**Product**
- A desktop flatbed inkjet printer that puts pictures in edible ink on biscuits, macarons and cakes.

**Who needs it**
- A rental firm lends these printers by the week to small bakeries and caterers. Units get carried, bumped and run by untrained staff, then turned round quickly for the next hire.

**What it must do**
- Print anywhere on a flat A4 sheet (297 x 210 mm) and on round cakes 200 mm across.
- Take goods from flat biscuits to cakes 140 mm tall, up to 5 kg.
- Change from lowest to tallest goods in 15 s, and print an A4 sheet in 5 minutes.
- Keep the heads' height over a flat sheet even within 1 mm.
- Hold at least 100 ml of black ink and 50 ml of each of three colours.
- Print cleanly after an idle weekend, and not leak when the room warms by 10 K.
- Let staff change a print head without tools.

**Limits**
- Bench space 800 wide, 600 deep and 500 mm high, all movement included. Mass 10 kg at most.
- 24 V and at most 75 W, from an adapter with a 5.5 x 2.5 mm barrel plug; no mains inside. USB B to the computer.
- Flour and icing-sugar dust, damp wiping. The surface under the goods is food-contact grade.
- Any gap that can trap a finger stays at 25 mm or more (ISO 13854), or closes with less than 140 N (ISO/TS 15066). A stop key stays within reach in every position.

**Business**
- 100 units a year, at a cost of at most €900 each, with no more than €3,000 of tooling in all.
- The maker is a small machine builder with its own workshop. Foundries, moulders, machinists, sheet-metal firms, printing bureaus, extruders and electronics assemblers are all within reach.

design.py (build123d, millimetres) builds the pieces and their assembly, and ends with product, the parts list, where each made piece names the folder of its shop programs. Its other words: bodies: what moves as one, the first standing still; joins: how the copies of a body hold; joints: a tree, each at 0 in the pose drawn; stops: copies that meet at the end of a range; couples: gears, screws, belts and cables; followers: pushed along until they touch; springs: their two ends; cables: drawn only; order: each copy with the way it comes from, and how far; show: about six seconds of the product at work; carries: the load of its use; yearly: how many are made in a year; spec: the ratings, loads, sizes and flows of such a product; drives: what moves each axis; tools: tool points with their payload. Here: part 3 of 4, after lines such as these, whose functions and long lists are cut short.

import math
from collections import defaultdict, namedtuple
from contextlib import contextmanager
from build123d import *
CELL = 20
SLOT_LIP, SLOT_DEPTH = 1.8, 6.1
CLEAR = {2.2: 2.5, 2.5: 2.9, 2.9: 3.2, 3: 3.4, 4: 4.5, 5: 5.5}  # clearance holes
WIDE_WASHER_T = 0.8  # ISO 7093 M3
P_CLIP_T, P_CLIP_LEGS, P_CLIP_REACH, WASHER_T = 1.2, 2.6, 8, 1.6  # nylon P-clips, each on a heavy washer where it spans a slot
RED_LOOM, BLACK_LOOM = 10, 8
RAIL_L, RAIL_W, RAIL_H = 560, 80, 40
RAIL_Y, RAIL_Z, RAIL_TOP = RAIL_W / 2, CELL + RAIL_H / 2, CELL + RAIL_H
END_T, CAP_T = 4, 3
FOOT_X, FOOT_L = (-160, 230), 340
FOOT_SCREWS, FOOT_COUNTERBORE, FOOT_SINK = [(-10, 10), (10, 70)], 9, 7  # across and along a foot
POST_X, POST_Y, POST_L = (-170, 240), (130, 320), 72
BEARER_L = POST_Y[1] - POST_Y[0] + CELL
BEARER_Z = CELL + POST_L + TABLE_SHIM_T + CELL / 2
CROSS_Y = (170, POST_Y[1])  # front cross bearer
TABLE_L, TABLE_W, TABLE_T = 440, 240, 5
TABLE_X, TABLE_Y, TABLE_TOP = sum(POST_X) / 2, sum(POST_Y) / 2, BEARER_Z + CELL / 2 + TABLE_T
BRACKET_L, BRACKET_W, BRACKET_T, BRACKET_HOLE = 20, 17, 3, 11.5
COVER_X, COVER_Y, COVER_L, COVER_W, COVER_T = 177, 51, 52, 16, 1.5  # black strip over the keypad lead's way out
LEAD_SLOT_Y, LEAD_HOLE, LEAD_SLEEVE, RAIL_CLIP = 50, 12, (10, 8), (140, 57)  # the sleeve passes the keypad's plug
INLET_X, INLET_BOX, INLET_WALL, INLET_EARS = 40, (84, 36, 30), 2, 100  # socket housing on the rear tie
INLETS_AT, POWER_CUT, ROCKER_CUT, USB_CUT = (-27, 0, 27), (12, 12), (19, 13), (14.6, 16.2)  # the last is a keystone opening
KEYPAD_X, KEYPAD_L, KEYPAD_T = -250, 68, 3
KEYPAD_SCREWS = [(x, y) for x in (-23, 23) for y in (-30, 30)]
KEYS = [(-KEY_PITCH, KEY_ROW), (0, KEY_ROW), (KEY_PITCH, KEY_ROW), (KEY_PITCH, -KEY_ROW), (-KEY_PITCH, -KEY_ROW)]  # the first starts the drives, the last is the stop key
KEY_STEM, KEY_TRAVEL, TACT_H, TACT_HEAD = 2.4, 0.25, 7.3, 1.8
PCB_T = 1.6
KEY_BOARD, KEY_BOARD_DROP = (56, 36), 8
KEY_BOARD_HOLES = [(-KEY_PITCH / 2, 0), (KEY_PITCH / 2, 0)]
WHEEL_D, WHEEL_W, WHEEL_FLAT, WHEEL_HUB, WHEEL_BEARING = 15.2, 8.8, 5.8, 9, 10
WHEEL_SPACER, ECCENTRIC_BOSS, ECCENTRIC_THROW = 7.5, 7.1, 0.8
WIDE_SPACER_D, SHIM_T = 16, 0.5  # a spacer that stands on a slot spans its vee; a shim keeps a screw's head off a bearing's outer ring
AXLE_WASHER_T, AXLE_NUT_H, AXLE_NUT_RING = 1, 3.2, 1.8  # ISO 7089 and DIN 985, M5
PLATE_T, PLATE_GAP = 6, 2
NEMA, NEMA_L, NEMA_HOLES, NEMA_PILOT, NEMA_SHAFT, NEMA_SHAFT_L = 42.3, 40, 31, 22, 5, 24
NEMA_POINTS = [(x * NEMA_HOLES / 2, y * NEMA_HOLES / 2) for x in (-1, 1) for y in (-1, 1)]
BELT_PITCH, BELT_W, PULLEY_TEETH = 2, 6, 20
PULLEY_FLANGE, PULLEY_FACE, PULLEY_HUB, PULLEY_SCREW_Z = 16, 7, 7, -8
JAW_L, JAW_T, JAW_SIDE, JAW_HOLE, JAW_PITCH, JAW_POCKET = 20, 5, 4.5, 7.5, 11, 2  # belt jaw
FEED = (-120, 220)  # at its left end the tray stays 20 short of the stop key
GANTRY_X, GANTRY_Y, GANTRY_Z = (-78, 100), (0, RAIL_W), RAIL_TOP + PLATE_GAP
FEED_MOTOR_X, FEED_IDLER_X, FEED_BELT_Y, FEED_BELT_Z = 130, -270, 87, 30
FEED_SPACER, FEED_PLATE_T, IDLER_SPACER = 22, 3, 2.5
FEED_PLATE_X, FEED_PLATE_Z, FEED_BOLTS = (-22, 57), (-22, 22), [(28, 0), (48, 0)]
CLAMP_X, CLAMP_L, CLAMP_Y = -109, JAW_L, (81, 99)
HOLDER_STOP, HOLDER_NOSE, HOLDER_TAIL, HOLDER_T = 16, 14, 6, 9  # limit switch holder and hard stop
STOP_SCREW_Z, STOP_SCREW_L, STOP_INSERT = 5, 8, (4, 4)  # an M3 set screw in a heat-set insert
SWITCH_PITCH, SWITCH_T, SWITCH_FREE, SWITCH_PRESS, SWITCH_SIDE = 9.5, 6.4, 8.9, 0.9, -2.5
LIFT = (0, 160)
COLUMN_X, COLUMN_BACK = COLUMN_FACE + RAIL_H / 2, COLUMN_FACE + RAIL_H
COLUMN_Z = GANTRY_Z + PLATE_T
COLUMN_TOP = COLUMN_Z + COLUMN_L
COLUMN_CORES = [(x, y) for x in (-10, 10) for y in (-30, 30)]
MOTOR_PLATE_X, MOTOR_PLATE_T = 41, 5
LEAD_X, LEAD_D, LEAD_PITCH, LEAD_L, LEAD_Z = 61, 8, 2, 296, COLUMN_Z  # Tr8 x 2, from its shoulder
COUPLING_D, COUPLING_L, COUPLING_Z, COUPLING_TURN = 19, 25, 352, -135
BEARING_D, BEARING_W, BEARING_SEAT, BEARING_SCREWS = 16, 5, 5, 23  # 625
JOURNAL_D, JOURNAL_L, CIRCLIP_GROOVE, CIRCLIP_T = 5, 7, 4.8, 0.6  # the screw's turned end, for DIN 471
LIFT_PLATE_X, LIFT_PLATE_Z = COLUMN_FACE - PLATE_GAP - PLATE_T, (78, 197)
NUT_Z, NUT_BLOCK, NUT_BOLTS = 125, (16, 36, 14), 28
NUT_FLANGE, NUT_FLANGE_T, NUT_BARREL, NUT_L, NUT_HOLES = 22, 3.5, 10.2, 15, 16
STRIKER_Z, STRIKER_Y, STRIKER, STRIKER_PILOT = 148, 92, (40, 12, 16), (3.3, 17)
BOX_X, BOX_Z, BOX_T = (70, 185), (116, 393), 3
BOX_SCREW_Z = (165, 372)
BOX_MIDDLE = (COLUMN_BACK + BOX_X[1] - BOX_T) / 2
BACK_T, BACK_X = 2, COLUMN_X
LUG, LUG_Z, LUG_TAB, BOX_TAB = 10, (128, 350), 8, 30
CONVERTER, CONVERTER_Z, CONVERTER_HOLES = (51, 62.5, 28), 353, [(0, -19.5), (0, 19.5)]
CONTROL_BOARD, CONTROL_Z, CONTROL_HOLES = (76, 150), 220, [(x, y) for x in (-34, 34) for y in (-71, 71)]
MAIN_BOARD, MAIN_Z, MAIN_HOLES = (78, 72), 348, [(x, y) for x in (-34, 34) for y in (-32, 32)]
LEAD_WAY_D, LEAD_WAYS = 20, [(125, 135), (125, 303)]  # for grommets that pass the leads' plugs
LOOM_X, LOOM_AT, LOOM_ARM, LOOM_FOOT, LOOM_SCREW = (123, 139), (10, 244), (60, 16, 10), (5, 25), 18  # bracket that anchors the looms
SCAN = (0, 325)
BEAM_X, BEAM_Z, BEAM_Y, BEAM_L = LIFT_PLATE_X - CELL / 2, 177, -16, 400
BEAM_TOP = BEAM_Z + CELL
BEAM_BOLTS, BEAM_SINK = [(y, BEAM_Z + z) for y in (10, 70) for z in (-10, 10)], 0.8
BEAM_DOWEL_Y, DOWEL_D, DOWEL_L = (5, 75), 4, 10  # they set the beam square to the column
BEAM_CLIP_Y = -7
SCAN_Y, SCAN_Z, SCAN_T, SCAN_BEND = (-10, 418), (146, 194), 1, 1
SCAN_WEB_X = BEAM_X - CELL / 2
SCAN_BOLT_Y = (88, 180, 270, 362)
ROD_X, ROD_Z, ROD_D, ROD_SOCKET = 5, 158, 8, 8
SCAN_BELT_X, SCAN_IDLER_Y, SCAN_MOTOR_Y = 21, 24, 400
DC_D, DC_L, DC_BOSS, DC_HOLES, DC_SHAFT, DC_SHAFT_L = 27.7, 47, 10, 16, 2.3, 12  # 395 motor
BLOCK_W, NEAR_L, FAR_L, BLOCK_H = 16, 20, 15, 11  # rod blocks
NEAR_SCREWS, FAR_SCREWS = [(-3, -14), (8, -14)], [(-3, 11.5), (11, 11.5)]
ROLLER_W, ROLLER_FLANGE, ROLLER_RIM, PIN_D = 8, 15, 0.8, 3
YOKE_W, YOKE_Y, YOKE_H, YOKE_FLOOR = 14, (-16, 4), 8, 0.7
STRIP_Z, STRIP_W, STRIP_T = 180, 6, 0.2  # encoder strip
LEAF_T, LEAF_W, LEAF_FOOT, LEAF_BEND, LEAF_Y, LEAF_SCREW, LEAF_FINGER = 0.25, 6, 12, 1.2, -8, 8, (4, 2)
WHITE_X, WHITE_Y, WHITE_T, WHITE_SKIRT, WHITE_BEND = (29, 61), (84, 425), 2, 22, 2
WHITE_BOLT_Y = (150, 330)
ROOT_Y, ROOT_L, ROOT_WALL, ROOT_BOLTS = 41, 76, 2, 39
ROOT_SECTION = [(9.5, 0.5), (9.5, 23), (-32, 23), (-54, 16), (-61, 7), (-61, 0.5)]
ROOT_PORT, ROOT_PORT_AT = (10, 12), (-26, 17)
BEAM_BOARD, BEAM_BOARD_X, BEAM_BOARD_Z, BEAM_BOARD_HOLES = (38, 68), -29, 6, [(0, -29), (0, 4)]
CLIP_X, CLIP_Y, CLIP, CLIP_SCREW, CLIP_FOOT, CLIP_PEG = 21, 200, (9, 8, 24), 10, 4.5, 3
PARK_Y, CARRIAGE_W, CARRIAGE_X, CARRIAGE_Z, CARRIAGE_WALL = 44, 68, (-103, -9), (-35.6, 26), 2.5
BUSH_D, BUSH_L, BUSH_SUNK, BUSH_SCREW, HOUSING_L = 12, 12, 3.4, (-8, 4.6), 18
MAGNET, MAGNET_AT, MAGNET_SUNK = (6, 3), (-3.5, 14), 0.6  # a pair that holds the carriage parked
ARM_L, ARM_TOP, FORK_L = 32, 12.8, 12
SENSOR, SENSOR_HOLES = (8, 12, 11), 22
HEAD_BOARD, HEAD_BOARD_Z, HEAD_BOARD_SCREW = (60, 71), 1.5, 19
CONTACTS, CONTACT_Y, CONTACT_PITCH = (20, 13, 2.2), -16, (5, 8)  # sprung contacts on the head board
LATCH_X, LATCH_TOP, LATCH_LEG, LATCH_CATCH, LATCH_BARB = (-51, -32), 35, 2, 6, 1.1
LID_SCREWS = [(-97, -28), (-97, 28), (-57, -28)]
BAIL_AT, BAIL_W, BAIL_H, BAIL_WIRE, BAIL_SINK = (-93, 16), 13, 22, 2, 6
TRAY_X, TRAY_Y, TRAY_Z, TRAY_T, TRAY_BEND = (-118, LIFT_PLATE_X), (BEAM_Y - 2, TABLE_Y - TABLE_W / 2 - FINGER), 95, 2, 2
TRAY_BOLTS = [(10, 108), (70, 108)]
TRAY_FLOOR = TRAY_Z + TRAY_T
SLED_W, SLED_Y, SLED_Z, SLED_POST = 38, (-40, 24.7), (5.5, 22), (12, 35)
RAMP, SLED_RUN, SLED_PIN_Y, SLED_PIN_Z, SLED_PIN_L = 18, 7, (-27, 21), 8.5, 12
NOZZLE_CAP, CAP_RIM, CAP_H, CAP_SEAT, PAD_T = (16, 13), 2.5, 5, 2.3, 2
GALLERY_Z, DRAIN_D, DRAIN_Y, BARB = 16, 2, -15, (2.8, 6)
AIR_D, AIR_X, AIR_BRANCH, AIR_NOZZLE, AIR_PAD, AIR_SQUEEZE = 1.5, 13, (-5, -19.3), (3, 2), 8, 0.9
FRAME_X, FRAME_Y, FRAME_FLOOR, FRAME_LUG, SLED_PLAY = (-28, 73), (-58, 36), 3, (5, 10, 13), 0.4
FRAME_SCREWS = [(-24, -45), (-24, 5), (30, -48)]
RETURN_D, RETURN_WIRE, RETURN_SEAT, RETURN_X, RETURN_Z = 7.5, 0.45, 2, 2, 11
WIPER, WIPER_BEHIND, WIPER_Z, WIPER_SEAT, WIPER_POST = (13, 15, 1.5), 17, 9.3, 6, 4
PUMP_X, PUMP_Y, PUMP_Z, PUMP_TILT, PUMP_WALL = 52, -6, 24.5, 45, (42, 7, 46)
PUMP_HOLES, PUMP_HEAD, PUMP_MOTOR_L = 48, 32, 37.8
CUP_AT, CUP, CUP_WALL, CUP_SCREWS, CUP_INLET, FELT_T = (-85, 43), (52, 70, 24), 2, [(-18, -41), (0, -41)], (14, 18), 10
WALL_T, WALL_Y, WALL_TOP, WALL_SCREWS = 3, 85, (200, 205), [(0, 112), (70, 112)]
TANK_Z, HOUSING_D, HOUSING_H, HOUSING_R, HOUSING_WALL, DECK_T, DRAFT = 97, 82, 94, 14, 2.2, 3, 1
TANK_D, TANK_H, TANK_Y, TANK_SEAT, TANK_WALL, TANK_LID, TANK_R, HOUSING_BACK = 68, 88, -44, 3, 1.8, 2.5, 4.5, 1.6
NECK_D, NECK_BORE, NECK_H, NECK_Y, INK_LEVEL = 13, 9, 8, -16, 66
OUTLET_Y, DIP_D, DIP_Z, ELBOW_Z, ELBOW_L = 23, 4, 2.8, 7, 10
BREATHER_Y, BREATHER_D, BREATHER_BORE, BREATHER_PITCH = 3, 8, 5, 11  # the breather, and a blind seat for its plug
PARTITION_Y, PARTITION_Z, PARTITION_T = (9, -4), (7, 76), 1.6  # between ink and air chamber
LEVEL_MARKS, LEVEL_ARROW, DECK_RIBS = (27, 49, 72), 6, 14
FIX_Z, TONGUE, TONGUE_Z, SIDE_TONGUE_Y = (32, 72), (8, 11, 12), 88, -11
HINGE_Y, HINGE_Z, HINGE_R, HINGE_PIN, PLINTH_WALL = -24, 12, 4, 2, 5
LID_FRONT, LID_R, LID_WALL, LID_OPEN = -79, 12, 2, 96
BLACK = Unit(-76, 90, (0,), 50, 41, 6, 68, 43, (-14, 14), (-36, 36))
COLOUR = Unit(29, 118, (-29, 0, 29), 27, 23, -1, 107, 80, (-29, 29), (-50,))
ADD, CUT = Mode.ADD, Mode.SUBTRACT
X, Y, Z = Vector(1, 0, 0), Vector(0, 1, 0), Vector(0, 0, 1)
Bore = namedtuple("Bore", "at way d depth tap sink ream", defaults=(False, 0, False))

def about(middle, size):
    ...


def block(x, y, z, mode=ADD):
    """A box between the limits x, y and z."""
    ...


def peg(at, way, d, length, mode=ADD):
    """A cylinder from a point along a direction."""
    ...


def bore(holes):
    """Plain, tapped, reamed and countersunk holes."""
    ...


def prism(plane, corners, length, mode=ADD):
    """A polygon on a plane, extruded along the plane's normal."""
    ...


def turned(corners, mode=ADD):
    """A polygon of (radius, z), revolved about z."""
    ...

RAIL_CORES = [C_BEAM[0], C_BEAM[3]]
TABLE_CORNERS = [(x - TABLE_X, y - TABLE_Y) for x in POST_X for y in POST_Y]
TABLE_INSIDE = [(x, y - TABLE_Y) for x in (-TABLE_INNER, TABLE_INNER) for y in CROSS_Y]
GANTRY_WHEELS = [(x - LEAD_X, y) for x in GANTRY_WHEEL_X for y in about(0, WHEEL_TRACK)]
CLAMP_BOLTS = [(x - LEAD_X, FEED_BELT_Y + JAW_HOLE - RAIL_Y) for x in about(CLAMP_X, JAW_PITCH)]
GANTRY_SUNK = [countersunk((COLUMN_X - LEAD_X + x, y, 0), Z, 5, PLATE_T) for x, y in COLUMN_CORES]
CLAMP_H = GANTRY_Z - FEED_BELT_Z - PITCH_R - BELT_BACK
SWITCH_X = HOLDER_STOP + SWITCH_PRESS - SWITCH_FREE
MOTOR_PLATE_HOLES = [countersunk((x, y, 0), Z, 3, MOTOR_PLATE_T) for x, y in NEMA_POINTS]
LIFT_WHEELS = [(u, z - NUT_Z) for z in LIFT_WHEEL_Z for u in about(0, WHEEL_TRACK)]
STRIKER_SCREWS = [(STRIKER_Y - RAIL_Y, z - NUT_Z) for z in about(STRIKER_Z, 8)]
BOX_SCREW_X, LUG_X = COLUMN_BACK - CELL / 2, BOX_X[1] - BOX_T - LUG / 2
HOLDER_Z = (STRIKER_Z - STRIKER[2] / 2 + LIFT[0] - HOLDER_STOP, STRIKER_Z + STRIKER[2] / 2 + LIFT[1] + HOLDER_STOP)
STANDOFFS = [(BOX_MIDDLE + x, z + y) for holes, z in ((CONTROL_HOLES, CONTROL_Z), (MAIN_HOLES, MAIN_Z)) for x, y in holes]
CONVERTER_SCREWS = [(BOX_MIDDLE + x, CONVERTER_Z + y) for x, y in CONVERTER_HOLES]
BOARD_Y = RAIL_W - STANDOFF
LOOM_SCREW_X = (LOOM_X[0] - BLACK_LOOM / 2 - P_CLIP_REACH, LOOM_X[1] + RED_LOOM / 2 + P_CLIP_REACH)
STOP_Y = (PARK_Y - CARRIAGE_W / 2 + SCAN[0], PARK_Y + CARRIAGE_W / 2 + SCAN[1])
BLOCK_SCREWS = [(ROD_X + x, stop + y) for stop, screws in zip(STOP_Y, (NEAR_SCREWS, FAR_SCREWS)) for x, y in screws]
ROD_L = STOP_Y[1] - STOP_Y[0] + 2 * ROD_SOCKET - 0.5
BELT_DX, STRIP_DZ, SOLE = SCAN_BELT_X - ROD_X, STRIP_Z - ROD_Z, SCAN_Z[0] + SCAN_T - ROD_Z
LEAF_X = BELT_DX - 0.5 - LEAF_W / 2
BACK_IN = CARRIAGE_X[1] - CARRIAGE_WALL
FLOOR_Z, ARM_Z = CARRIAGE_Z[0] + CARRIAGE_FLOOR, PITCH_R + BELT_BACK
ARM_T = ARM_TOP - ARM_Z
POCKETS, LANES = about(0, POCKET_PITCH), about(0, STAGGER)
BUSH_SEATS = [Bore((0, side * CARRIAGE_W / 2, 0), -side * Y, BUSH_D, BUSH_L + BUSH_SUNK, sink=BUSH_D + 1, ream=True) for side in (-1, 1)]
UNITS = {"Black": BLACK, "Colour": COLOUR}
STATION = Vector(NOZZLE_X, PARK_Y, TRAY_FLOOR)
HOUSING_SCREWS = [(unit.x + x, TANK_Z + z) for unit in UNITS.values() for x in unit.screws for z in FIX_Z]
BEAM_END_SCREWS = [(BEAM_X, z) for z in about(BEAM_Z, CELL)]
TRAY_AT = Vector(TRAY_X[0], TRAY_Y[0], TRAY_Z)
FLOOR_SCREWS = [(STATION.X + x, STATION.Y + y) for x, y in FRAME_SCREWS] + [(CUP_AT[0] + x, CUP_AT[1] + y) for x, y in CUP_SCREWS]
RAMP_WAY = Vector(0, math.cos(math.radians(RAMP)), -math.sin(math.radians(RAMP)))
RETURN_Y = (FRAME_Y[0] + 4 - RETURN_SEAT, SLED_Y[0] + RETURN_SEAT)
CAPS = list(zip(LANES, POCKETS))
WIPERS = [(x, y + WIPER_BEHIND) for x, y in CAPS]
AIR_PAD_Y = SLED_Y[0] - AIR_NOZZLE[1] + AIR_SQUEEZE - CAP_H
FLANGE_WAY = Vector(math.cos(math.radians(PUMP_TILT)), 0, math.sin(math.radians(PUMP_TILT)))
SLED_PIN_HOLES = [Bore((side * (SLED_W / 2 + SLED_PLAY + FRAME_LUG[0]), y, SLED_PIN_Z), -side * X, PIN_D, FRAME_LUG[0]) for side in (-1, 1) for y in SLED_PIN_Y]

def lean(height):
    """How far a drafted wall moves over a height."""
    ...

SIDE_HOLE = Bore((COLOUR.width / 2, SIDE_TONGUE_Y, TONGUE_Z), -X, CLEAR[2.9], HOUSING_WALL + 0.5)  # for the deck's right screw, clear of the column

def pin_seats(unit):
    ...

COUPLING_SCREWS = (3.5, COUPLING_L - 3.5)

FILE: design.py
STRIP_ENDS = (STOP_Y[0] + LEAF_Y - LEAF_T, STOP_Y[1] + FAR_SCREWS[0][1])


def make_encoder_strip():
    length = STRIP_ENDS[1] - STRIP_ENDS[0]
    with BuildPart() as strip:
        block(about(0, STRIP_T), (-3, length + 3.5), about(0, STRIP_W))
        block(about(0, STRIP_T), (0, 2), about(0, LEAF_FINGER[1] + 0.2), CUT)
        peg((-1, length, 0), X, CLEAR[2.2], 2, CUT)
    return strip.part


def make_pump():
    """Peristaltic pump with its motor; the flange's back lies on z = 0, the two barbs point along z."""
    with BuildPart() as pump:
        with BuildSketch():
            SlotCenterToCenter(PUMP_HOLES, 8, rotation=90)
            with GridLocations(0, PUMP_HOLES, 1, 2):
                Circle(CLEAR[2.9] / 2, mode=CUT)
        extrude(amount=2)
        peg((0, 0, 0), Z, PUMP_HEAD, 18)
        peg((0, 0, 0), -Z, DC_D, PUMP_MOTOR_L)
        for y in about(0, 16):
            peg((0, y, 18), Z, 2.6, 6)
    return pump.part


def tank_room(unit, gap=0):
    with BuildPart() as room:
        with BuildSketch(Plane.XY.offset(TANK_H)):
            RectangleRounded(unit.tank_w - 2 * (TANK_WALL + gap), TANK_D - 2 * (TANK_WALL + gap), TANK_R - TANK_WALL)
        extrude(amount=TANK_WALL - TANK_H, taper=DRAFT)
        (low_y, high_y), (foot, step), across = PARTITION_Y, PARTITION_Z, about(0, unit.tank_w)
        block(across, (low_y - gap, low_y + PARTITION_T), (foot, step + PARTITION_T), CUT)
        block(across, (high_y, low_y), (step, step + PARTITION_T), CUT)
        block(across, (high_y, high_y + PARTITION_T), (step, TANK_H), CUT)
        peg((0, OUTLET_Y, DIP_Z - gap), Z, DIP_D + 2 * gap, TANK_H, CUT)
    return room.part


def make_tank(unit):
    """Refill tank of a continuous ink supply. Its air chamber joins the ink chamber only at the floor, so the working level lies 13.5 under the nozzles.
    It is filled with the heads capped and the air plug in the breather, which keeps ink out of that chamber; it prints with the fill plug in and the air plug parked.
    Under the nozzles' height the chamber holds 12 ml of black or 5.5 of a colour; 10 K of warming drives at most 8.5 or 4 out of an almost empty tank."""
    top = TANK_H + TANK_LID
    with BuildPart() as tank:
        with BuildSketch(Plane.XY.offset(TANK_H)) as plan:
            RectangleRounded(unit.tank_w, TANK_D, TANK_R)
        extrude(plan.sketch, -TANK_H, taper=DRAFT)
        extrude(plan.sketch, TANK_LID)
        add(tank_room(unit), mode=CUT)
        peg((0, NECK_Y, top), Z, NECK_D, NECK_H)
        peg((0, NECK_Y, TANK_H), Z, NECK_BORE, TANK_LID + NECK_H, CUT)
        for x, depth in zip(about(0, BREATHER_PITCH), (NECK_H + TANK_LID, NECK_H)):
            peg((x, BREATHER_Y, top), Z, BREATHER_D, NECK_H)
            peg((x, BREATHER_Y, top + NECK_H), -Z, BREATHER_BORE, depth, CUT)
        peg((0, OUTLET_Y, top), Z, 6, ELBOW_Z + 3)
        peg((0, OUTLET_Y, top + ELBOW_Z), Y, BARB[0], ELBOW_L)
        bore([Bore((0, OUTLET_Y, DIP_Z), Z, 2.4, top + ELBOW_Z + 1 - DIP_Z), Bore((0, OUTLET_Y, top + ELBOW_Z), Y, 1.6, ELBOW_L)])
        for z, arrow in zip(LEVEL_MARKS, (1, 0, -1)):  # level lines in the window, with arrows at the least and the most
            face = TANK_D / 2 - lean(TANK_H - z)
            block(about(0, unit.window - 6), (-face - 0.4, 0.5 - face), about(z, 0.8))
            if arrow:
                prism(Plane.XZ.offset(face - 0.6), [(0, z + arrow)] + [(x, z + arrow * LEVEL_ARROW) for x in about(0, LEVEL_ARROW)], 1)
    return tank.part


def make_plug(neck_bore, head):
    r = neck_bore / 2
    with BuildPart() as plug:
        turned([(0, 0), (r - 1.5, 0), (r - 1.5, -6), (r - 0.4, -6), (r + 0.25, -4), (r + 0.25, 0), (head / 2, 0), (head / 2, 2), (0, 2)])
        block(about(0, head - 3), about(0, 2.5), (2, 5.8))  # grip
    return plug.part


def make_ink(unit):
    with BuildPart() as ink:
        add(tank_room(unit, gap=0.05))
        block(about(0, unit.tank_w), about(0, TANK_D), (INK_LEVEL, TANK_H), CUT)
        block(about(0, unit.tank_w), (PARTITION_Y[0] - 0.05, TANK_D), (PARTITION_Z[0] - 0.05, TANK_H), CUT)
    return ink.part


PORT_H = ROOT_SECTION[1][1] + 2.5 - BEAM_BOARD_Z - PCB_T


def make_service_socket():
    with BuildPart() as socket:
        block(about(0, ROOT_PORT[0]), about(0, ROOT_PORT[1]), (0, PORT_H))
        with Locations((0, 0, PORT_H)):
            with GridLocations(4.2, 4.2, 2, 2):
                Box(3.4, 3.4, 12, mode=CUT)
    return socket.part


# ======== Assembly. Each call places copies on a body and adds their step to the order.
# Set screws and the screws into slot nuts go in with medium threadlocker. A slot nut's leaf spring keeps it where it is put.

places, bodies, steps = defaultdict(list), defaultdict(list), [[]]
joins, joints, couples, stops, followers = [], [], [], [], []
HEADS = {"ISO4762": "Cap screw", "ISO7380": "Button screw", "ISO10642": "Countersunk screw", "ISO4026": "Set screw", "ISO7045": "Pan screw", "TAPPING": "Tapping screw"}
fasteners = {}


def at(point, z=Z, x=None):
    return (Plane(point, z_dir=z) if x is None else Plane(point, x_dir=x, z_dir=z)).location


def on(frame, point):
    """A point of a piece, in the product."""
    return (frame * Location(tuple(point))).position


def along(frame, way):
    return on(frame, way) - frame.position


def copy(name, body, frame):
    places[name].append(frame)
    bodies[body].append(f"{name}-{len(places[name])}")
    return bodies[body][-1]


def put(copies, way=None, travel=30, **how):
    steps[-1].append({"put": copies} | ({"from": way, "travel": travel} if way else {}) | how)
    return copies


def fit(name, body, frames, way=None, travel=30, **how):
    return put([copy(name, body, frame) for frame in frames], way, travel, **how)


@contextmanager
def group(name, way, travel=30):
    """What is fitted inside is built aside, and then put in as one."""
    steps.append([])
    yield
    inner = steps.pop()
    steps[-1].append({"group": name, "steps": inner})
    put(["@" + name], way, travel)


def screws(kind, d, length, body, seats, out, black=False, stainless=False):
    size = f"{d}x{length}" if kind == "TAPPING" else f"M{d}x{length}"
    name = f"{HEADS[kind]} {size}" + " black" * black + " stainless" * stainless
    fasteners[name] = {"bought": f"{kind} {size}", "finish": "blackened steel" if black else "stainless steel" if stainless else "zinc steel"}
    return fit(name, body, [at(seat, out) for seat in seats], out, length + (16 if d == 5 else 6))


def slot_nuts(body, points, out, slot, name="Slot nut"):
    """Hammer nuts behind points of a profile's face: dropped into the slot, and turned a quarter."""
    for point in points:
        seat = Vector(point) - out * SLOT_LIP
        fit(name, body, [at(seat, out, slot)], out, 8, turn={"at": seat, "axis": out, "angle": 90})


def shifted(points, by):
    return [Vector(point) + by for point in points]


def hinge(name, parent, point, axis, **more):
    joints.append({"name": name, "type": "hinge", "on": parent, "moves": name, "at": point, "axis": axis} | more)


def slide(name, parent, point, axis, travel, body=None):
    joints.append({"name": name, "type": "slide", "on": parent, "moves": body or name, "at": point, "axis": axis, "range": travel})


def bracket(corner, leg, upright):
    frame = at(corner, upright, leg)
    faces = [(on(frame, (BRACKET_HOLE, 0, 0)), upright, leg), (on(frame, (0, 0, BRACKET_HOLE)), leg, upright)]
    for point, out, slot in faces:
        slot_nuts("base", [point], out, slot)
    fit("Corner bracket", "base", [frame], (leg + upright).normalized(), 12)
    for point, out, _ in faces:
        screws("ISO7380", 5, 8, "base", [point + out * BRACKET_T], out)


def wheels(body, axis_name, track, axles, out, throw):
    """Four wheels on a plate's face; every second stands on an eccentric, and a washer carries its nut across the boss's hole."""
    for k, axle in enumerate(axles):
        name, middle = f"{axis_name} wheel {k + 1}", axle + out * (WHEEL_SPACER + WHEEL_HUB / 2)
        fit("Eccentric" if k % 2 else "Wheel spacer", body, [at(axle, out, throw)], out, 8)
        tyre, _ = put([copy("Wheel tyre", name, at(middle, out)), copy("Wheel bearings", body, at(middle, out))], out, 10)
        fit("Shim", body, [at(middle + out * WHEEL_HUB / 2, out)], out, 4)
        screws("ISO7380", 5, 30, body, [middle + out * (WHEEL_HUB / 2 + SHIM_T)], out)
        seat = axle - out * PLATE_T
        if k % 2:
            fit("Washer M5", body, [at(seat, -out)], -out, 10)
            seat -= out * AXLE_WASHER_T
        fit("Lock nut M5", body, [at(seat, -out)], -out, 14)
        hinge(name, body, middle, out)
        couples.append({"follows": name, "drive": axis_name, "between": [tyre, track], "friction": True})


def limit_switch(body, name, point, out, nose, joint, end, striker):
    frame = at(point, out, nose)
    switch = frame * Pos(SWITCH_X, 0, HOLDER_T)
    with group(f"{name} holder", out, 12):
        holder, = fit("Switch holder", body, [frame])
        joins.append([*fit("Insert M3", body, [at(on(frame, (HOLDER_NOSE, 0, STOP_SCREW_Z)), nose)], nose, 6), holder, "press"])
        stop, = screws("ISO4026", 3, STOP_SCREW_L, body, [on(frame, (HOLDER_STOP, 0, STOP_SCREW_Z))], nose)
    screws("ISO10642", 5, 14 if joint == "feed" else 16, body, [on(frame, (0, 0, HOLDER_T))], out)
    pressed = SWITCH_PRESS * (end == 0)
    _, plunger = put([copy("Limit switch", body, switch), copy("Switch plunger", name, switch * Pos(-pressed, 0, 0))], out, 12)
    screws("TAPPING", 2.2, 13, body, [on(switch, (0, y, SWITCH_T)) for y in about(0, SWITCH_PITCH)], out)
    slide(name, body, on(switch, (SWITCH_FREE, SWITCH_SIDE, SWITCH_T / 2)), nose, (pressed - SWITCH_PRESS, pressed))
    followers.append({"joint": name, "between": [plunger, striker], "toward": 1})
    stops.append({"joint": joint, "at": end, "between": [striker, stop]})


def stepper(body, rotor, frame, turn=0):
    return put([copy("Stepper caps", body, frame), copy("Stepper stator", body, frame), copy("Stepper shaft", rotor, frame * Rot(0, 0, turn))], -along(frame, Z), NEMA_SHAFT_L + 4)


def clinch_nuts(points, out, sheet):
    for nut in fit("Clinch nut M3", "lift", [at(point, out) for point in points], out, 4):
        joins.append([nut, sheet, "press"])


def on_slot(body, point, out, slot):
    """An M4 nut in a slot and a washer across it; gives the washer's top."""
    slot_nuts(body, [point], out, slot, "Slot nut M4")
    fit("Heavy washer M4", body, [at(point, out)], out, 5)
    return Vector(point) + out * WASHER_T


def p_clip(body, d, under_loom, out, toward_screw, slot):
    """Anchors a loom to a profile's slot."""
    seat = on_slot(body, Vector(under_loom) + toward_screw * (d / 2 + P_CLIP_REACH), out, slot)
    fit(f"Loom clip {d}", body, [at(Vector(under_loom) + out * WASHER_T, out, toward_screw)], out, 14)
    screws("ISO7380", 4, 8, body, [seat + out * P_CLIP_LEGS], out)


# ---- Base
fit("Rail", "base", [at((-RAIL_L / 2, RAIL_Y, RAIL_Z), X, Y)])
FEET = [at((x, 0, CELL / 2), Y, -X) for x in FOOT_X]
RAIL_BOLTS = [on(foot, (x, CELL / 2, y)) for foot in FEET for x, y in FOOT_SCREWS]
POSTS = [(x, y, CELL) for x in POST_X for y in POST_Y]
joins.append([*fit("Cable sleeve", "base", [at((COVER_X, LEAD_SLOT_Y, RAIL_Z - (CELL + LEAD_SLEEVE[1]) / 2))], -Z, 16), "Rail-1", "press"])
p_clip("base", RED_LOOM, (*RAIL_CLIP, CELL), -Z, Y, X)
slot_nuts("base", RAIL_BOLTS, -Z, X)
fit("Foot", "base", FEET, -Z)
screws("ISO4762", 5, 18, "base", shifted(RAIL_BOLTS, Z * (FOOT_SINK - CELL)), -Z)
fit("Rear tie", "base", [at((FOOT_X[0] + CELL, POST_Y[1], CELL / 2), X, Y)], Z)
for x, leg in ((FOOT_X[0] + CELL, X), (FOOT_X[1] - CELL, -X)):
    bracket((x, POST_Y[1] - CELL / 2, CELL / 2), leg, -Y)
INLET = at((INLET_X, POST_Y[1], CELL))
PANEL = [at(on(INLET, (x, CELL / 2, INLET_BOX[2] / 2)), Y, X) for x in INLETS_AT]
slot_nuts("base", [on(INLET, (x, 0, 0)) for x in about(0, INLET_EARS)], Z, X)
with group("sockets", Z):
    fit("Socket housing", "base", [INLET])
    for name, frame in zip(("Power socket", "Power switch", "USB socket"), PANEL):
        joins.append([*fit(name, "base", [frame], Y, 30), "Socket housing-1", "snap"])
screws("ISO7380", 5, 8, "base", [on(INLET, (x, 0, BRACKET_T)) for x in about(0, INLET_EARS)], Z)
fit("Post", "base", [at(post) for post in POSTS], Z)
screws("ISO4762", 5, 25, "base", shifted(POSTS, Z * (FOOT_SINK - CELL)), -Z)
for x in POST_X:
    for y, leg in zip(POST_Y, (Y, -Y)):
        bracket(Vector(x, y, CELL) + leg * CELL / 2, leg, Z)
fit("Table shim", "base", [at(top) for top in shifted(POSTS, Z * POST_L)], Z, 5)
BEARERS = [at((x, POST_Y[0] - CELL / 2, BEARER_Z), Y, -X) for x in POST_X]
with group("table frame", Z):
    fit("Bearer", "base", BEARERS)
    fit("Cross bearer", "base", [at((POST_X[0] + CELL / 2, y, BEARER_Z), X, Y) for y in CROSS_Y], Z)
    for x, leg in ((POST_X[0] + CELL / 2, X), (POST_X[1] - CELL / 2, -X)):
        for y, upright in zip(CROSS_Y, (Y, -Y)):
            bracket(Vector(x, y, BEARER_Z) + upright * CELL / 2, leg, upright)
TABLE = at((TABLE_X, TABLE_Y, TABLE_TOP - TABLE_T))
slot_nuts("base", [on(TABLE, (x, y, 0)) for x, y in TABLE_INSIDE], Z, X)
fit("Table", "base", [TABLE], Z)
for points, length in ((TABLE_CORNERS, 35), (TABLE_INSIDE, 10)):
    screws("ISO10642", 5, length, "base", [on(TABLE, (x, y, TABLE_T)) for x, y in points], Z, stainless=True)  # goods may lie on them
for name, bar, frames, length in (("Foot cap", "Foot", FEET, FOOT_L), ("Bearer cap", "Bearer", BEARERS, BEARER_L)):
    for end, out in ((0, -Y), (length, Y)):
        for k, cap in enumerate(fit(name, "base", [at(on(frame, (0, 0, end)), out, X) for frame in frames], out, 10)):
            joins.append([cap, f"{bar}-{k + 1}", "press"])

# ---- Gantry
GANTRY = at((LEAD_X, RAIL_Y, GANTRY_Z))
FEED_SOLE = at((CLAMP_X, FEED_BELT_Y, GANTRY_Z - CLAMP_H))
BEARING_Z = COLUMN_Z - BEARING_SEAT
with group("gantry", X, RAIL_L / 2 - CLAMP_X + CLAMP_L):
    fit("Gantry plate", "gantry", [GANTRY])
    put([copy("Bearing outer ring", "gantry", at((LEAD_X, RAIL_Y, BEARING_Z))), copy("Bearing inner ring", "lead screw", at((LEAD_X, RAIL_Y, BEARING_Z)))], Z, 10)
    fit("Wide washer M3", "gantry", [GANTRY * Pos(0, y, PLATE_T) for y in about(0, BEARING_SCREWS)], Z, 5)  # they keep the outer ring down
    screws("ISO7380", 3, 6, "gantry", [on(GANTRY, (0, y, PLATE_T + WIDE_WASHER_T)) for y in about(0, BEARING_SCREWS)], Z)
    fit("Column", "gantry", [at((COLUMN_X, RAIL_Y, COLUMN_Z), Z, Y)], Z)
    screws("ISO10642", 5, 20, "gantry", [on(GANTRY, hole.at) for hole in GANTRY_SUNK], -Z)
    wheels("gantry", "feed", "Rail-1", [on(GANTRY, (x, y, 0)) for x, y in GANTRY_WHEELS], -Z, X)
    fit("Belt clamp", "gantry", [FEED_SOLE], -Z)
    screws("ISO4762", 3, 40, "gantry", [on(GANTRY, (x, y, PLATE_T)) for x, y in CLAMP_BOLTS], Z)
    FEED_JAW, = fit("Belt jaw", "gantry", [FEED_SOLE], -Z, 12)
    fit("Lock nut M3", "gantry", [at(on(FEED_SOLE, (x, JAW_HOLE, JAW_POCKET - JAW_T)), -Z, X) for x in about(0, JAW_PITCH)], -Z, 8)
joins.append(["Bearing outer ring-1", "Gantry plate-1", "press"])
slide("feed", "base", (LEAD_X, RAIL_Y, RAIL_TOP - CELL / 2), X, FEED, "gantry")

# ---- Feed drive, switches, keypad and end plates
for name, end, nose in (("feed home switch", FEED[0], X), ("feed end switch", FEED[1], -X)):
    point = Vector(CLAMP_X + end, RAIL_W, RAIL_TOP - CELL / 2) - nose * (CLAMP_L / 2 + HOLDER_STOP)
    slot_nuts("base", [point], Y, X)
    limit_switch("base", name, point, Y, nose, "feed", end, "Belt clamp-1")
FEED_FACE = RAIL_W + FEED_SPACER + FEED_PLATE_T
FEED_PLATE, FEED_MOTOR = [at((FEED_MOTOR_X, FEED_FACE, FEED_BELT_Z), -Y, x) for x in (X, -Z)]
FEED_PULLEY, FEED_IDLER = [at((x, FEED_BELT_Y, FEED_BELT_Z), -Y, -Z) for x in (FEED_MOTOR_X, FEED_IDLER_X)]
FEED_SEATS = [on(FEED_PLATE, (x, y, 0)) for x, y in FEED_BOLTS]
slot_nuts("base", shifted(FEED_SEATS, Y * (RAIL_W - FEED_FACE)) + [(FEED_IDLER_X, RAIL_W, FEED_BELT_Z)], Y, X)
fit("Motor spacer", "base", [at(seat, Y) for seat in shifted(FEED_SEATS, Y * (RAIL_W - FEED_FACE))], Y)
with group("feed motor", Y):
    fit("Feed motor plate", "base", [FEED_PLATE])
    stepper("base", "feed pulley", FEED_MOTOR)
    screws("ISO7380", 3, 6, "base", [on(FEED_PLATE, (x, y, FEED_PLATE_T)) for x, y in NEMA_POINTS], -Y)
    fit("Feed pulley", "feed pulley", [FEED_PULLEY], -Y, 22)
    screws("ISO4026", 3, 5, "feed pulley", [on(FEED_PULLEY, (NEMA_SHAFT / 2 - 0.5 + 5, 0, PULLEY_SCREW_Z))], -Z)
screws("ISO4762", 5, 30, "base", FEED_SEATS, Y)
fit("Idler spacer", "base", [at((FEED_IDLER_X, RAIL_W, FEED_BELT_Z), Y)], Y, 10)
put([copy("Feed idler", "feed idler", FEED_IDLER), copy("Idler bearings", "base", FEED_IDLER)], Y, 12)
fit("Shim", "base", [at(on(FEED_IDLER, (0, 0, -WHEEL_HUB / 2)), Y)], Y, 4)
screws("ISO7380", 5, 16, "base", [on(FEED_IDLER, (0, 0, -WHEEL_HUB / 2 - SHIM_T))], Y)
fit("Feed belt", "base", [at(FEED_IDLER.position, -Y, X)], in_place="wound")
hinge("feed pulley", "base", FEED_PULLEY.position, Y)
hinge("feed idler", "base", FEED_IDLER.position, Y)
BELT_RATIO = 360 / (PULLEY_TEETH * BELT_PITCH)
couples += [{"follows": "feed pulley", "drive": "feed", "ratio": BELT_RATIO, "between": [FEED_JAW, "Feed pulley-1"], "belt": "Feed belt-1"},
            {"follows": "feed idler", "drive": "feed pulley", "between": ["Feed idler-1", "Feed pulley-1"], "belt": "Feed belt-1"}]

KEYPAD = at((KEYPAD_X, RAIL_Y, RAIL_TOP))
slot_nuts("base", [on(KEYPAD, (x, y, 0)) for x, y in KEYPAD_SCREWS], Z, X)
with group("keypad", Z, 20):
    fit("Keypad board", "base", [KEYPAD * Pos(0, 0, -KEY_BOARD_DROP - PCB_T)])
    for k, (x, y) in enumerate(KEYS):
        name, seat = f"key {k + 1}", KEYPAD * Pos(x, y, -KEY_BOARD_DROP)
        kind = "Tact" if k < len(KEYS) - 1 else "Stop"
        switch, button = put([copy(f"{kind} switch", "base", seat), copy(f"{kind} button", name, seat)], Z, 10)
        key, = fit("Key" if kind == "Tact" else "Stop key", name, [seat * Pos(0, 0, TACT_H - TACT_HEAD)], Z, 10)
        joins += [[switch, "Keypad board-1", "solder"], [key, button, "press"]]
        slide(name, "base", seat.position, -Z, (0, KEY_TRAVEL))
    fit("Keypad plate", "base", [KEYPAD], Z, 20)
    screws("TAPPING", 2.2, 6.5, "base", [on(KEYPAD, (x, y, -KEY_BOARD_DROP - PCB_T)) for x, y in KEY_BOARD_HOLES], -Z)
screws("ISO7380", 5, 8, "base", [on(KEYPAD, (x, y, KEYPAD_T)) for x, y in KEYPAD_SCREWS], Z, black=True)
fit("Lead cover", "base", [at((COVER_X, COVER_Y, RAIL_Z))], Z)
joins.append(["Lead cover-1", "Rail-1", "glue"])
for out in (-X, X):
    plate = at(Vector(0, RAIL_Y, RAIL_Z) + out * RAIL_L / 2, out, Z.cross(out))
    fit("End plate", "base", [plate], out, 10)
    screws("ISO10642", 5, 16, "base", [on(plate, (x, y, END_T)) for x, y in RAIL_CORES], out, black=True)

# ---- Electronics box
BACK_Y = RAIL_W + BACK_T
CONTROL, MAIN = [at((BOX_MIDDLE, BOARD_Y, z), -Y, X) for z in (CONTROL_Z, MAIN_Z)]
slot_nuts("gantry", [(BOX_SCREW_X, RAIL_W, z) for z in BOX_SCREW_Z + HOLDER_Z], Y, Z)
slot_nuts("gantry", [(BOX_SCREW_X, 0, z) for z in BOX_SCREW_Z], -Y, Z)
with group("electronics", X, 40):
    fit("Box back", "gantry", [at((BOX_MIDDLE, BACK_Y, BOX_Z[0]), -Y, X)])
    for grommet in fit("Grommet", "gantry", [at((x, BACK_Y, z), Y) for x, z in LEAD_WAYS], Y, 8):
        joins.append([grommet, "Box back-1", "press"])
    fit("Engine supply", "gantry", [at((BOX_MIDDLE, RAIL_W, CONVERTER_Z), -Y, X)], -Y)
    fit("Standoff", "gantry", [at((x, RAIL_W, z), -Y, X) for x, z in STANDOFFS], -Y)
    screws("ISO7380", 3, 4, "gantry", [(x, BACK_Y, z) for x, z in CONVERTER_SCREWS], Y)  # no screw may enter the converter by more than 2
    screws("ISO7380", 3, 8, "gantry", [(x, BACK_Y, z) for x, z in STANDOFFS], Y)
    fit("Control board", "gantry", [CONTROL], -Y)
    fit("Engine board", "gantry", [MAIN], -Y)
    screws("ISO7380", 3, 8, "gantry", [(x, BOARD_Y - PCB_T, z) for x, z in STANDOFFS], -Y)
fit("Spring washer M5", "gantry", [at((BOX_SCREW_X, BACK_Y, z), Y) for z in BOX_SCREW_Z], Y, 5)
screws("ISO7380", 5, 8, "gantry", [(BOX_SCREW_X, BACK_Y + 0.5, z) for z in BOX_SCREW_Z], Y)
LOOM_BRACKET = at((COLUMN_BACK, *LOOM_AT))
slot_nuts("gantry", [on(LOOM_BRACKET, (0, 0, -LOOM_SCREW))], X, Z)
fit("Loom bracket", "gantry", [LOOM_BRACKET], X, 10)
screws("ISO7380", 5, 10, "gantry", [on(LOOM_BRACKET, (LOOM_FOOT[0], 0, -LOOM_SCREW))], X)
for d, x, toward_screw in zip((BLACK_LOOM, RED_LOOM), LOOM_X, (-X, X)):
    fit(f"Loom clip {d}", "gantry", [at((x, *LOOM_AT), Z, toward_screw)], Z, 14)
screws("TAPPING", 4.2, 13, "gantry", shifted([(x, *LOOM_AT) for x in LOOM_SCREW_X], Z * P_CLIP_LEGS), Z)
# The front slides home along the looms once they are plugged in and clipped; the hood carries no wire, and comes off alone.
fit("Box front", "gantry", [at((BOX_MIDDLE, 0, BOX_Z[0]), -Y, X)], -Y)
screws("ISO7380", 5, 8, "gantry", [(BOX_SCREW_X, -BOX_T, z) for z in BOX_SCREW_Z], -Y)
with group("hood", X, 100):
    fit("Box side", "gantry", [at((BOX_X[1] - BOX_T, 0, BOX_Z[0]), X, Y)])
    fit("Box top", "gantry", [at((BOX_MIDDLE, RAIL_Y, BOX_Z[1] - 1 - BOX_T))], -X)
    fit("Box bottom", "gantry", [at((BOX_MIDDLE, RAIL_Y, BOX_Z[0]))], -X)
    fit("Box lug", "gantry", [at((LUG_X, RAIL_W, z), -Y, X) for z in LUG_Z], -X)
screws("ISO7380", 3, 8, "gantry", [(LUG_X, BACK_Y, z) for z in LUG_Z], Y)
joins += [[f"Box {name}", "Box side-1", "glue"] for name in ("top-1", "bottom-1", "lug-1", "lug-2")]
limit_switch("gantry", "lift home switch", (BOX_SCREW_X, BACK_Y, HOLDER_Z[0]), Y, Z, "lift", LIFT[0], "Striker-1")

# ---- Lift
LIFT_PLATE, NUT = at((LIFT_PLATE_X, RAIL_Y, NUT_Z), X, Y), at((LEAD_X, RAIL_Y, NUT_Z))
TRAY, SCAN_RAIL = at(TRAY_AT), at((SCAN_WEB_X, SCAN_Y[0], SCAN_Z[0]))
NEAR, FAR, CARRIAGE = [at((ROD_X, y, ROD_Z)) for y in (*STOP_Y, PARK_Y)]
SCAN_MOTOR = at((SCAN_WEB_X, SCAN_MOTOR_Y, ROD_Z), -X, Y)
SCAN_PULLEY, SCAN_IDLER = [at((SCAN_BELT_X, y, ROD_Z), X, Y) for y in (SCAN_MOTOR_Y, SCAN_IDLER_Y)]
SERVICE, ROOT = at(STATION), at((BEAM_X, ROOT_Y, BEAM_TOP))
PUMP = at(on(SERVICE, (PUMP_X, PUMP_Y, PUMP_Z)), -Y, FLANGE_WAY.cross(-Y))
INKS = ["Black ink", "Cyan ink", "Magenta ink", "Yellow ink"]
TANKS = [at((unit.x + x, TRAY_Y[0] + TANK_Y, TANK_Z + TANK_SEAT)) for unit in UNITS.values() for x in unit.tanks]
INLETS = {"Black": (0,), "Colour": (-6, 0, 6)}


def park_magnet(body, way, holder):
    """The pair pulls with 4 N: over twice what the cap sled pushes back, and under half the scan motor's peak."""
    seat = on(NEAR, (MAGNET_AT[0], 0, MAGNET_AT[1])) + way * MAGNET_SUNK
    joins.append([*fit("Magnet", body, [at(seat, way)], -way, 6), holder, "glue"])


def build_carriage():
    fit("Carriage", "carriage", [CARRIAGE])
    for seat in BUSH_SEATS:
        end = on(CARRIAGE, seat.at) + seat.way * BUSH_SUNK
        joins.append([*fit("Carriage bush", "carriage", [at(end, seat.way)], -seat.way, 18), "Carriage-1", "press"])
        keeper = end + X * BUSH_SCREW[0] + Z * BUSH_SCREW[1]
        fit("Wide washer M3", "carriage", [at(keeper, -seat.way)], -seat.way, 6)
        screws("TAPPING", 2.9, 9.5, "carriage", [keeper - seat.way * WIDE_WASHER_T], -seat.way)
    park_magnet("carriage", Y, "Carriage-1")
    fit("Strip sensor", "carriage", [CARRIAGE * Pos(BELT_DX, 0, ARM_TOP)], Z)
    screws("TAPPING", 2.2, 6.5, "carriage", [on(CARRIAGE, (BELT_DX, y, ARM_TOP + 2)) for y in about(0, SENSOR_HOLES)], Z)
    sole = at(on(CARRIAGE, (BELT_DX, 0, ARM_Z)), Z, Y)  # the belt's ends are clamped while the carriage lies loose
    fit("Lock nut M3", "carriage", [sole * Pos(x, JAW_HOLE, ARM_T - JAW_POCKET) for x in about(0, JAW_PITCH)], Z, 8)
    fit("Scan belt", "lift", [SCAN_IDLER], in_place="wound")
    jaw, = fit("Belt jaw", "carriage", [sole], -Z, 6)
    screws("ISO4762", 3, 12, "carriage", [on(sole, (x, JAW_HOLE, JAW_POCKET - JAW_T)) for x in about(0, JAW_PITCH)], -Z)
    with group("head board", Z, 70):
        fit("Head board", "carriage", [at(on(CARRIAGE, (BACK_IN - PCB_T, 0, HEAD_BOARD_Z)), X, Y)])
        for contacts in fit("Contact block", "carriage", [at(on(CARRIAGE, (BACK_IN - PCB_T, y, HEAD_BOARD_Z + CONTACT_Y)), -X, Y) for y in POCKETS], -X, 5):
            joins.append([contacts, "Head board-1", "solder"])
    screws("TAPPING", 2.2, 6.5, "carriage", [on(CARRIAGE, (BACK_IN - PCB_T, 0, HEAD_BOARD_SCREW))], -X)
    for name, y in zip(UNITS, POCKETS):
        fit(f"{name} cartridge", "carriage", [CARRIAGE * Pos(0, y, 0)], Z, 70)
        joins.append([*fit("Latch", "carriage", [CARRIAGE * Pos(LATCH_X[0], y, 0)], Z), "Carriage-1", "snap"])
    fit("Carriage lid", "carriage", [CARRIAGE * Pos(0, 0, CARRIAGE_Z[1])], Z)
    screws("TAPPING", 2.9, 9.5, "carriage", [on(CARRIAGE, (x, y, CARRIAGE_Z[1] + 3)) for x, y in LID_SCREWS], Z, black=True)
    fit("Tube bail", "carriage", [CARRIAGE * Pos(*BAIL_AT, LATCH_TOP)], Z, 10)
    joins.append(["Tube bail-1", "Carriage lid-1", "glue"])
    return jaw


def build_scan_axis():
    sole = SCAN_Z[0] - ROD_Z
    fit("Scan rail", "lift", [SCAN_RAIL])
    clinch_nuts([(CLIP_X, CLIP_Y + CLIP_SCREW, SCAN_Z[1] - SCAN_T)], -Z, "Scan rail-1")
    put([copy("Scan motor", "lift", SCAN_MOTOR), copy("Scan motor shaft", "scan pulley", SCAN_MOTOR)], X, 16)
    screws("ISO7045", 2.5, 4, "lift", [on(SCAN_MOTOR, (x, 0, SCAN_T)) for x in about(0, DC_HOLES)], -X)
    fit("Scan pulley", "scan pulley", [SCAN_PULLEY], -X)
    fit("Far block", "lift", [FAR], Y, 20)
    screws("TAPPING", 2.9, 9.5, "lift", [on(FAR, (x, y, sole)) for x, y in FAR_SCREWS], -Z)
    fit("Guide rod", "lift", [at((ROD_X, sum(STOP_Y) / 2 - ROD_L / 2, ROD_Z), Y)], -Y, 20)
    with group("carriage", -Y, 2 * CARRIAGE_W):
        jaw = build_carriage()
    with group("idler block", -Y, 45):
        fit("Near block", "lift", [NEAR])
        park_magnet("lift", -Y, "Near block-1")
        fit("Strip spring", "lift", [NEAR * Pos(LEAF_X, LEAF_Y, BLOCK_H)], Z, 10)
        screws("TAPPING", 2.2, 6.5, "lift", [on(NEAR, (LEAF_X, LEAF_Y - LEAF_SCREW, BLOCK_H + LEAF_T))], Z)
        with group("idler", Y, 20):
            fit("Idler yoke", "lift", [at(SCAN_IDLER.position)])
            fit("Scan idler", "scan idler", [SCAN_IDLER * Pos(0, 0, -ROLLER_W / 2)], Y, 20)
            fit("Idler pin", "lift", [SCAN_IDLER * Pos(0, 0, YOKE_FLOOR - YOKE_W / 2)], X, 16)
        fit("Idler spring", "lift", [at(on(NEAR, (BELT_DX, -NEAR_L, 0)), Y)], -Y, 12)
        fit("Washer M3", "lift", [at(on(NEAR, (BELT_DX, -NEAR_L, 0)), -Y)], -Y, 5)
        screws("TAPPING", 2.9, 25, "lift", [on(NEAR, (BELT_DX, -NEAR_L - 0.5, 0))], -Y)
    screws("TAPPING", 2.9, 9.5, "lift", [on(NEAR, (x, y, sole)) for x, y in NEAR_SCREWS], -Z)
    fit("Tube clip", "lift", [at((CLIP_X, CLIP_Y, SCAN_Z[1]))], Z)
    screws("ISO10642", 3, 8, "lift", [(CLIP_X, CLIP_Y + CLIP_SCREW, SCAN_Z[1] + CLIP_FOOT)], Z, black=True)
    joins.extend([["Idler pin-1", "Idler yoke-1", "press"], ["Scan pulley-1", "Scan motor shaft-1", "press"]])
    return jaw


def build_service_station():
    fit("Service frame", "lift", [SERVICE])
    pads = fit("Vent pad", "lift", [at(on(SERVICE, (AIR_X, AIR_PAD_Y, GALLERY_Z)), Y, X)], Y, 8)
    with group("sled", Z, 40):
        fit("Cap sled", "cap sled", [SERVICE])
        for name in ("Nozzle cap", "Cap pad"):
            for piece in fit(name, "cap sled", [SERVICE * Pos(x, y, SLED_Z[1] - CAP_SEAT) for x, y in CAPS], Z, 8):
                joins.append([piece, "Cap sled-1", "glue"])
    for hole in SLED_PIN_HOLES:
        joins.append([*fit("Sled pin", "lift", [at(on(SERVICE, hole.at), hole.way)], -hole.way, SLED_PIN_L + 2), "Service frame-1", "press"])
    fit("Sled spring", "lift", [at(on(SERVICE, (RETURN_X, RETURN_Y[0], RETURN_Z)), Y)], Z)
    blades = fit("Wiper", "lift", [at(on(SERVICE, (x, y + WIPER[2] / 2, WIPER_Z + WIPER[1] / 2)), -Y, X) for x, y in WIPERS], Z, 15)
    joins.extend([piece, "Service frame-1", "glue"] for piece in pads + blades)
    fit("Pump", "lift", [PUMP], -Y, 45)
    screws("TAPPING", 2.9, 9.5, "lift", [on(PUMP, (0, y, 2)) for y in about(0, PUMP_HOLES)], -Y)


def build_tanks(name, unit, tanks):
    frame = at((unit.x, TRAY_Y[0], TANK_Z))
    top = frame * Pos(0, 0, HOUSING_H)
    fit(f"{name} housing", "lift", [frame], -Y)
    screws("ISO7380", 3, 6, "lift", [on(frame, (x, -HOUSING_BACK - lean(HOUSING_H - z + 2), z)) for x in unit.screws for z in FIX_Z], -Y, black=True)
    for tank_at, ink in tanks:
        tank, = fit(f"{name} tank", "lift", [tank_at], Z, HOUSING_H + 5)
        fit(ink, "lift", [tank_at], in_place="poured")
        for plug, x, y in (("Fill plug", 0, NECK_Y), ("Air plug", BREATHER_PITCH / 2, BREATHER_Y)):
            joins.append([*fit(plug, "lift", [tank_at * Pos(x, y, TANK_H + TANK_LID + NECK_H)], Z, 10), tank, "press"])
    lid_name = f"{name.lower()} lid"
    with group(f"{name.lower()} deck", Z):
        fit(f"{name} deck", "lift", [top])
        fit(f"{name} lid", lid_name, [top * Pos(unit.lid_x, 0, 0)], Z)
        for hole in pin_seats(unit):
            pin, = fit("Hinge pin", "lift", [at(on(top, Vector(hole.at) + hole.way * PLINTH_WALL), -hole.way)], -hole.way, 22)
            joins.append([pin, f"{name} deck-1", "press"])
    screws("TAPPING", 2.9, 13, "lift", [on(frame, (x, TRAY_T, TONGUE_Z)) for x in unit.tongues], Y, black=True)
    if unit is COLOUR:
        screws("TAPPING", 2.9, 9.5, "lift", [on(frame, SIDE_HOLE.at) - X * lean(HOUSING_H - TONGUE_Z - 2)], X, black=True)
    hinge(lid_name, "lift", on(top, (unit.lid_x, HINGE_Y, HINGE_Z)), -X, range=(0, LID_OPEN), holds_by="hand")


with group("lift", Z, COLUMN_TOP - LEAD_Z + 20):
    fit("Lift plate", "lift", [LIFT_PLATE])
    for dowel in fit("Beam dowel", "lift", [at((LIFT_PLATE_X + PLATE_T, y, BEAM_Z), -X) for y in BEAM_DOWEL_Y], -X, 12):
        joins.append([dowel, "Lift plate-1", "press"])
    with group("nut", X, 20):
        fit("Nut block", "lift", [NUT])
        put([copy("Lead screw", "lead screw", at((LEAD_X, RAIL_Y, LEAD_Z))), copy("Lead nut", "lift", NUT)], -X, 20)
        screws("ISO4762", 3, 12, "lift", [on(NUT, (0, y, -NUT_FLANGE_T)) for y in about(0, NUT_HOLES)], -Z)
    screws("ISO4762", 4, 16, "lift", [on(LIFT_PLATE, (u, NUT_BLOCK[2] / 2, 0)) for u in about(0, NUT_BOLTS)], -X)
    wheels("lift", "lift", "Column-1", [on(LIFT_PLATE, (u, v, PLATE_T)) for u, v in LIFT_WHEELS], X, Z)
    fit("Striker", "lift", [at((LIFT_PLATE_X + PLATE_T, STRIKER_Y, STRIKER_Z))], X)
    screws("ISO4762", 4, 16, "lift", [on(LIFT_PLATE, (u, v, 0)) for u, v in STRIKER_SCREWS], -X)
    with group("tray", -X, 220):
        fit("Tray", "lift", [TRAY])
        clinch_nuts([(x, y, TRAY_Z) for x, y in FLOOR_SCREWS], -Z, "Tray-1")
        clinch_nuts([(TRAY_X[0] + TRAY_T, y, z) for y, z in WALL_SCREWS], X, "Tray-1")
        clinch_nuts([(x, TRAY_Y[0] + TRAY_T, z) for x, z in HOUSING_SCREWS], Y, "Tray-1")
        fit("Waste cup", "lift", [at((*CUP_AT, TRAY_FLOOR))], Z)
        fit("Waste felt", "lift", [at((*CUP_AT, TRAY_FLOOR + CUP_WALL))], Z)
        screws("ISO7380", 3, 8, "lift", [(x, y, TRAY_FLOOR + FRAME_FLOOR) for x, y in FLOOR_SCREWS[len(FRAME_SCREWS):]], Z)
    screws("ISO7380", 4, 8, "lift", [(LIFT_PLATE_X - TRAY_T, y, z) for y, z in TRAY_BOLTS], -X)
    with group("beam", -X, 20):
        fit("Beam", "lift", [at((BEAM_X, BEAM_Y, BEAM_Z), Y, Z)])
        slot_nuts("lift", [(LIFT_PLATE_X, y, z) for y, z in BEAM_BOLTS] + [(LIFT_PLATE_X, y, BEAM_Z + CELL / 2) for y in WHITE_BOLT_Y], X, Y)
        slot_nuts("lift", [(SCAN_WEB_X, y, BEAM_Z - CELL / 2) for y in SCAN_BOLT_Y], -X, Y)
        slot_nuts("lift", [on(ROOT, (0, y, 0)) for y in about(0, ROOT_BOLTS)], Z, Y)
    screws("ISO10642", 5, 10, "lift", [(LIFT_PLATE_X + PLATE_T - BEAM_SINK, y, z) for y, z in BEAM_BOLTS], X)
    screws("ISO7380", 5, 16, "lift", [(x, TRAY_Y[0], z) for x, z in BEAM_END_SCREWS], -Y)
    with group("service station", Y, 130):
        build_service_station()
    screws("ISO7380", 3, 8, "lift", [(x, y, TRAY_FLOOR + FRAME_FLOOR) for x, y in FLOOR_SCREWS[:len(FRAME_SCREWS)]], Z)
    build_tanks("Black", BLACK, list(zip(TANKS, INKS))[:1])
    build_tanks("Colour", COLOUR, list(zip(TANKS, INKS))[1:])
    with group("scan axis", Z, 100):
        SCAN_JAW = build_scan_axis()
    screws("ISO7380", 5, 6, "lift", [(SCAN_WEB_X - SCAN_T, y, BEAM_Z - CELL / 2) for y in SCAN_BOLT_Y], -X)
    fit("Encoder strip", "lift", [at((SCAN_BELT_X, STRIP_ENDS[0], STRIP_Z))], in_place="threaded")
    screws("TAPPING", 2.2, 6.5, "lift", [(SCAN_BELT_X - STRIP_T / 2, STRIP_ENDS[1], STRIP_Z)], -X)
    fit("Side wall", "lift", [at((TRAY_X[0] - WALL_T, TRAY_Y[0], TRAY_Z), X, Y)], -X)
    screws("ISO10642", 3, 8, "lift", [(TRAY_X[0] - WALL_T, y, z) for y, z in WALL_SCREWS], -X, black=True)
    p_clip("lift", BLACK_LOOM, (BEAM_X, BEAM_CLIP_Y, BEAM_TOP), Z, Y, Y)
    with group("root cover", Z):
        fit("Beam board", "lift", [ROOT * Pos(BEAM_BOARD_X, 0, BEAM_BOARD_Z)])
        fit("Service socket", "lift", [ROOT * Pos(*ROOT_PORT_AT, BEAM_BOARD_Z + PCB_T)], Z)
        fit("Root cover", "lift", [ROOT], Z)
        screws("TAPPING", 2.2, 6.5, "lift", [on(ROOT, (BEAM_BOARD_X + x, y, BEAM_BOARD_Z)) for x, y in BEAM_BOARD_HOLES], -Z)
    screws("ISO4762", 5, 8, "lift", [on(ROOT, (0, y, 3)) for y in about(0, ROOT_BOLTS)], Z, black=True)
    fit("Cover spacer", "lift", [at((LIFT_PLATE_X, y, BEAM_Z + CELL / 2), X) for y in WHITE_BOLT_Y], X)
    fit("Beam cover", "lift", [at((WHITE_X[1], WHITE_Y[0], BEAM_TOP + WHITE_T))], Z)
    screws("ISO7380", 5, 16, "lift", [(WHITE_X[1], y, BEAM_Z + CELL / 2) for y in WHITE_BOLT_Y], X)
joins += [["Service socket-1", "Beam board-1", "solder"], ["Waste felt-1", "Waste cup-1", "rests"], ["Lead screw-1", "Bearing inner ring-1", "rests"]]
joints.insert(0, {"name": "lift", "type": "slide", "on": "gantry", "moves": "lift", "at": (LEAD_X, RAIL_Y, NUT_Z), "axis": Z, "range": LIFT})
slide("scan", "lift", CARRIAGE.position, Y, SCAN, "carriage")
slide("cap sled", "lift", on(SERVICE, (0, SLED_PIN_Y[0], SLED_PIN_Z)), RAMP_WAY, (0, SLED_RUN))
hinge("scan pulley", "lift", SCAN_PULLEY.position, -X)
hinge("scan idler", "lift", SCAN_IDLER.position, -X)
couples += [{"follows": "scan pulley", "drive": "scan", "ratio": BELT_RATIO, "between": [SCAN_JAW, "Scan pulley-1"], "belt": "Scan belt-1"},
            {"follows": "scan idler", "drive": "scan pulley", "between": ["Scan idler-1", "Scan pulley-1"], "belt": "Scan belt-1"}]
stops += [{"joint": "scan", "at": end, "between": ["Carriage-1", f"{name} block-1"]} for end, name in zip(SCAN, ("Near", "Far"))]
followers.append({"joint": "cap sled", "between": ["Cap sled-1", "Carriage-1"], "toward": 1})

# ---- Lift drive
MOTOR_PLATE = at((LEAD_X, RAIL_Y, COLUMN_TOP))
COUPLING = Pos(LEAD_X, RAIL_Y, COUPLING_Z) * Rot(0, 0, COUPLING_TURN)
# Shoulder and circlip give the screw's thrust to the bearing both ways; the clip goes on with the gantry run out over the rail's end.
joins.append([*fit("Circlip", "lead screw", [at((LEAD_X, RAIL_Y, BEARING_Z - CIRCLIP_T))], path=[-Z * 5, X * 60, Z * 30, -Y * 160]), "Lead screw-1", "snap"])
limit_switch("gantry", "lift end switch", (BOX_SCREW_X, BACK_Y, HOLDER_Z[1]), Y, -Z, "lift", LIFT[1], "Striker-1")
fit("Coupling", "lead screw", [COUPLING], Z, 20)
with group("lift motor", Z):
    fit("Lift motor plate", "gantry", [MOTOR_PLATE])
    stepper("gantry", "lead screw", at(on(MOTOR_PLATE, (0, 0, MOTOR_PLATE_T)), -Z, -Y), -90 - COUPLING_TURN)
    screws("ISO10642", 3, 8, "gantry", [on(MOTOR_PLATE, hole.at) for hole in MOTOR_PLATE_HOLES], -Z)
screws("ISO4762", 5, 18, "gantry", [(COLUMN_X + x, RAIL_Y + y, COLUMN_TOP + MOTOR_PLATE_T) for x, y in COLUMN_CORES], Z)
screws("ISO4026", 4, 4, "lead screw", [on(COUPLING, (r + 4, 0, z)) for r, z in zip((LEAD_D / 2, NEMA_SHAFT / 2 - 0.5), COUPLING_SCREWS)], along(COUPLING, X))
hinge("lead screw", "gantry", (LEAD_X, RAIL_Y, LEAD_Z), Z)
couples.append({"follows": "lead screw", "drive": "lift", "ratio": -360 / LEAD_PITCH, "between": ["Lead screw-1", "Lead nut-1"], "unit": True})

# ======== Cables and tubes


def heading(before, after):
    """Between two legs a cable heads midway, or along the one that is a long straight run."""
    if max(before.length, after.length) > 4 * min(before.length, after.length):
        return max(before, after, key=lambda leg: leg.length).normalized()
    return (before.normalized() + after.normalized()).normalized()


def cable(d, finish, *runs):
    """A cable through runs of points, each run on one body."""
    points = [(body, Vector(point)) for body, *run in runs for point in run]
    legs = [Vector(), *[b - a for (_, a), (_, b) in zip(points, points[1:])], Vector()]
    return {"d": d, "finish": finish, "through": [[body, point, heading(before, after)] for (body, point), before, after in zip(points, legs, legs[1:])]}


def socket(frame, point, height=7):
    return on(frame, (*point, PCB_T + height))


def scan_loop(z):
    """Through the clip and round a loop that is long enough for the carriage's far end."""
    return [(CLIP_X, CLIP_Y - 30, z), (CLIP_X, CLIP_Y + 4, z), (CLIP_X - 5, CLIP_Y + 30, z), (CLIP_X - 27, CLIP_Y + 47, z - 2), (-31, CLIP_Y + 24, z - 2)]
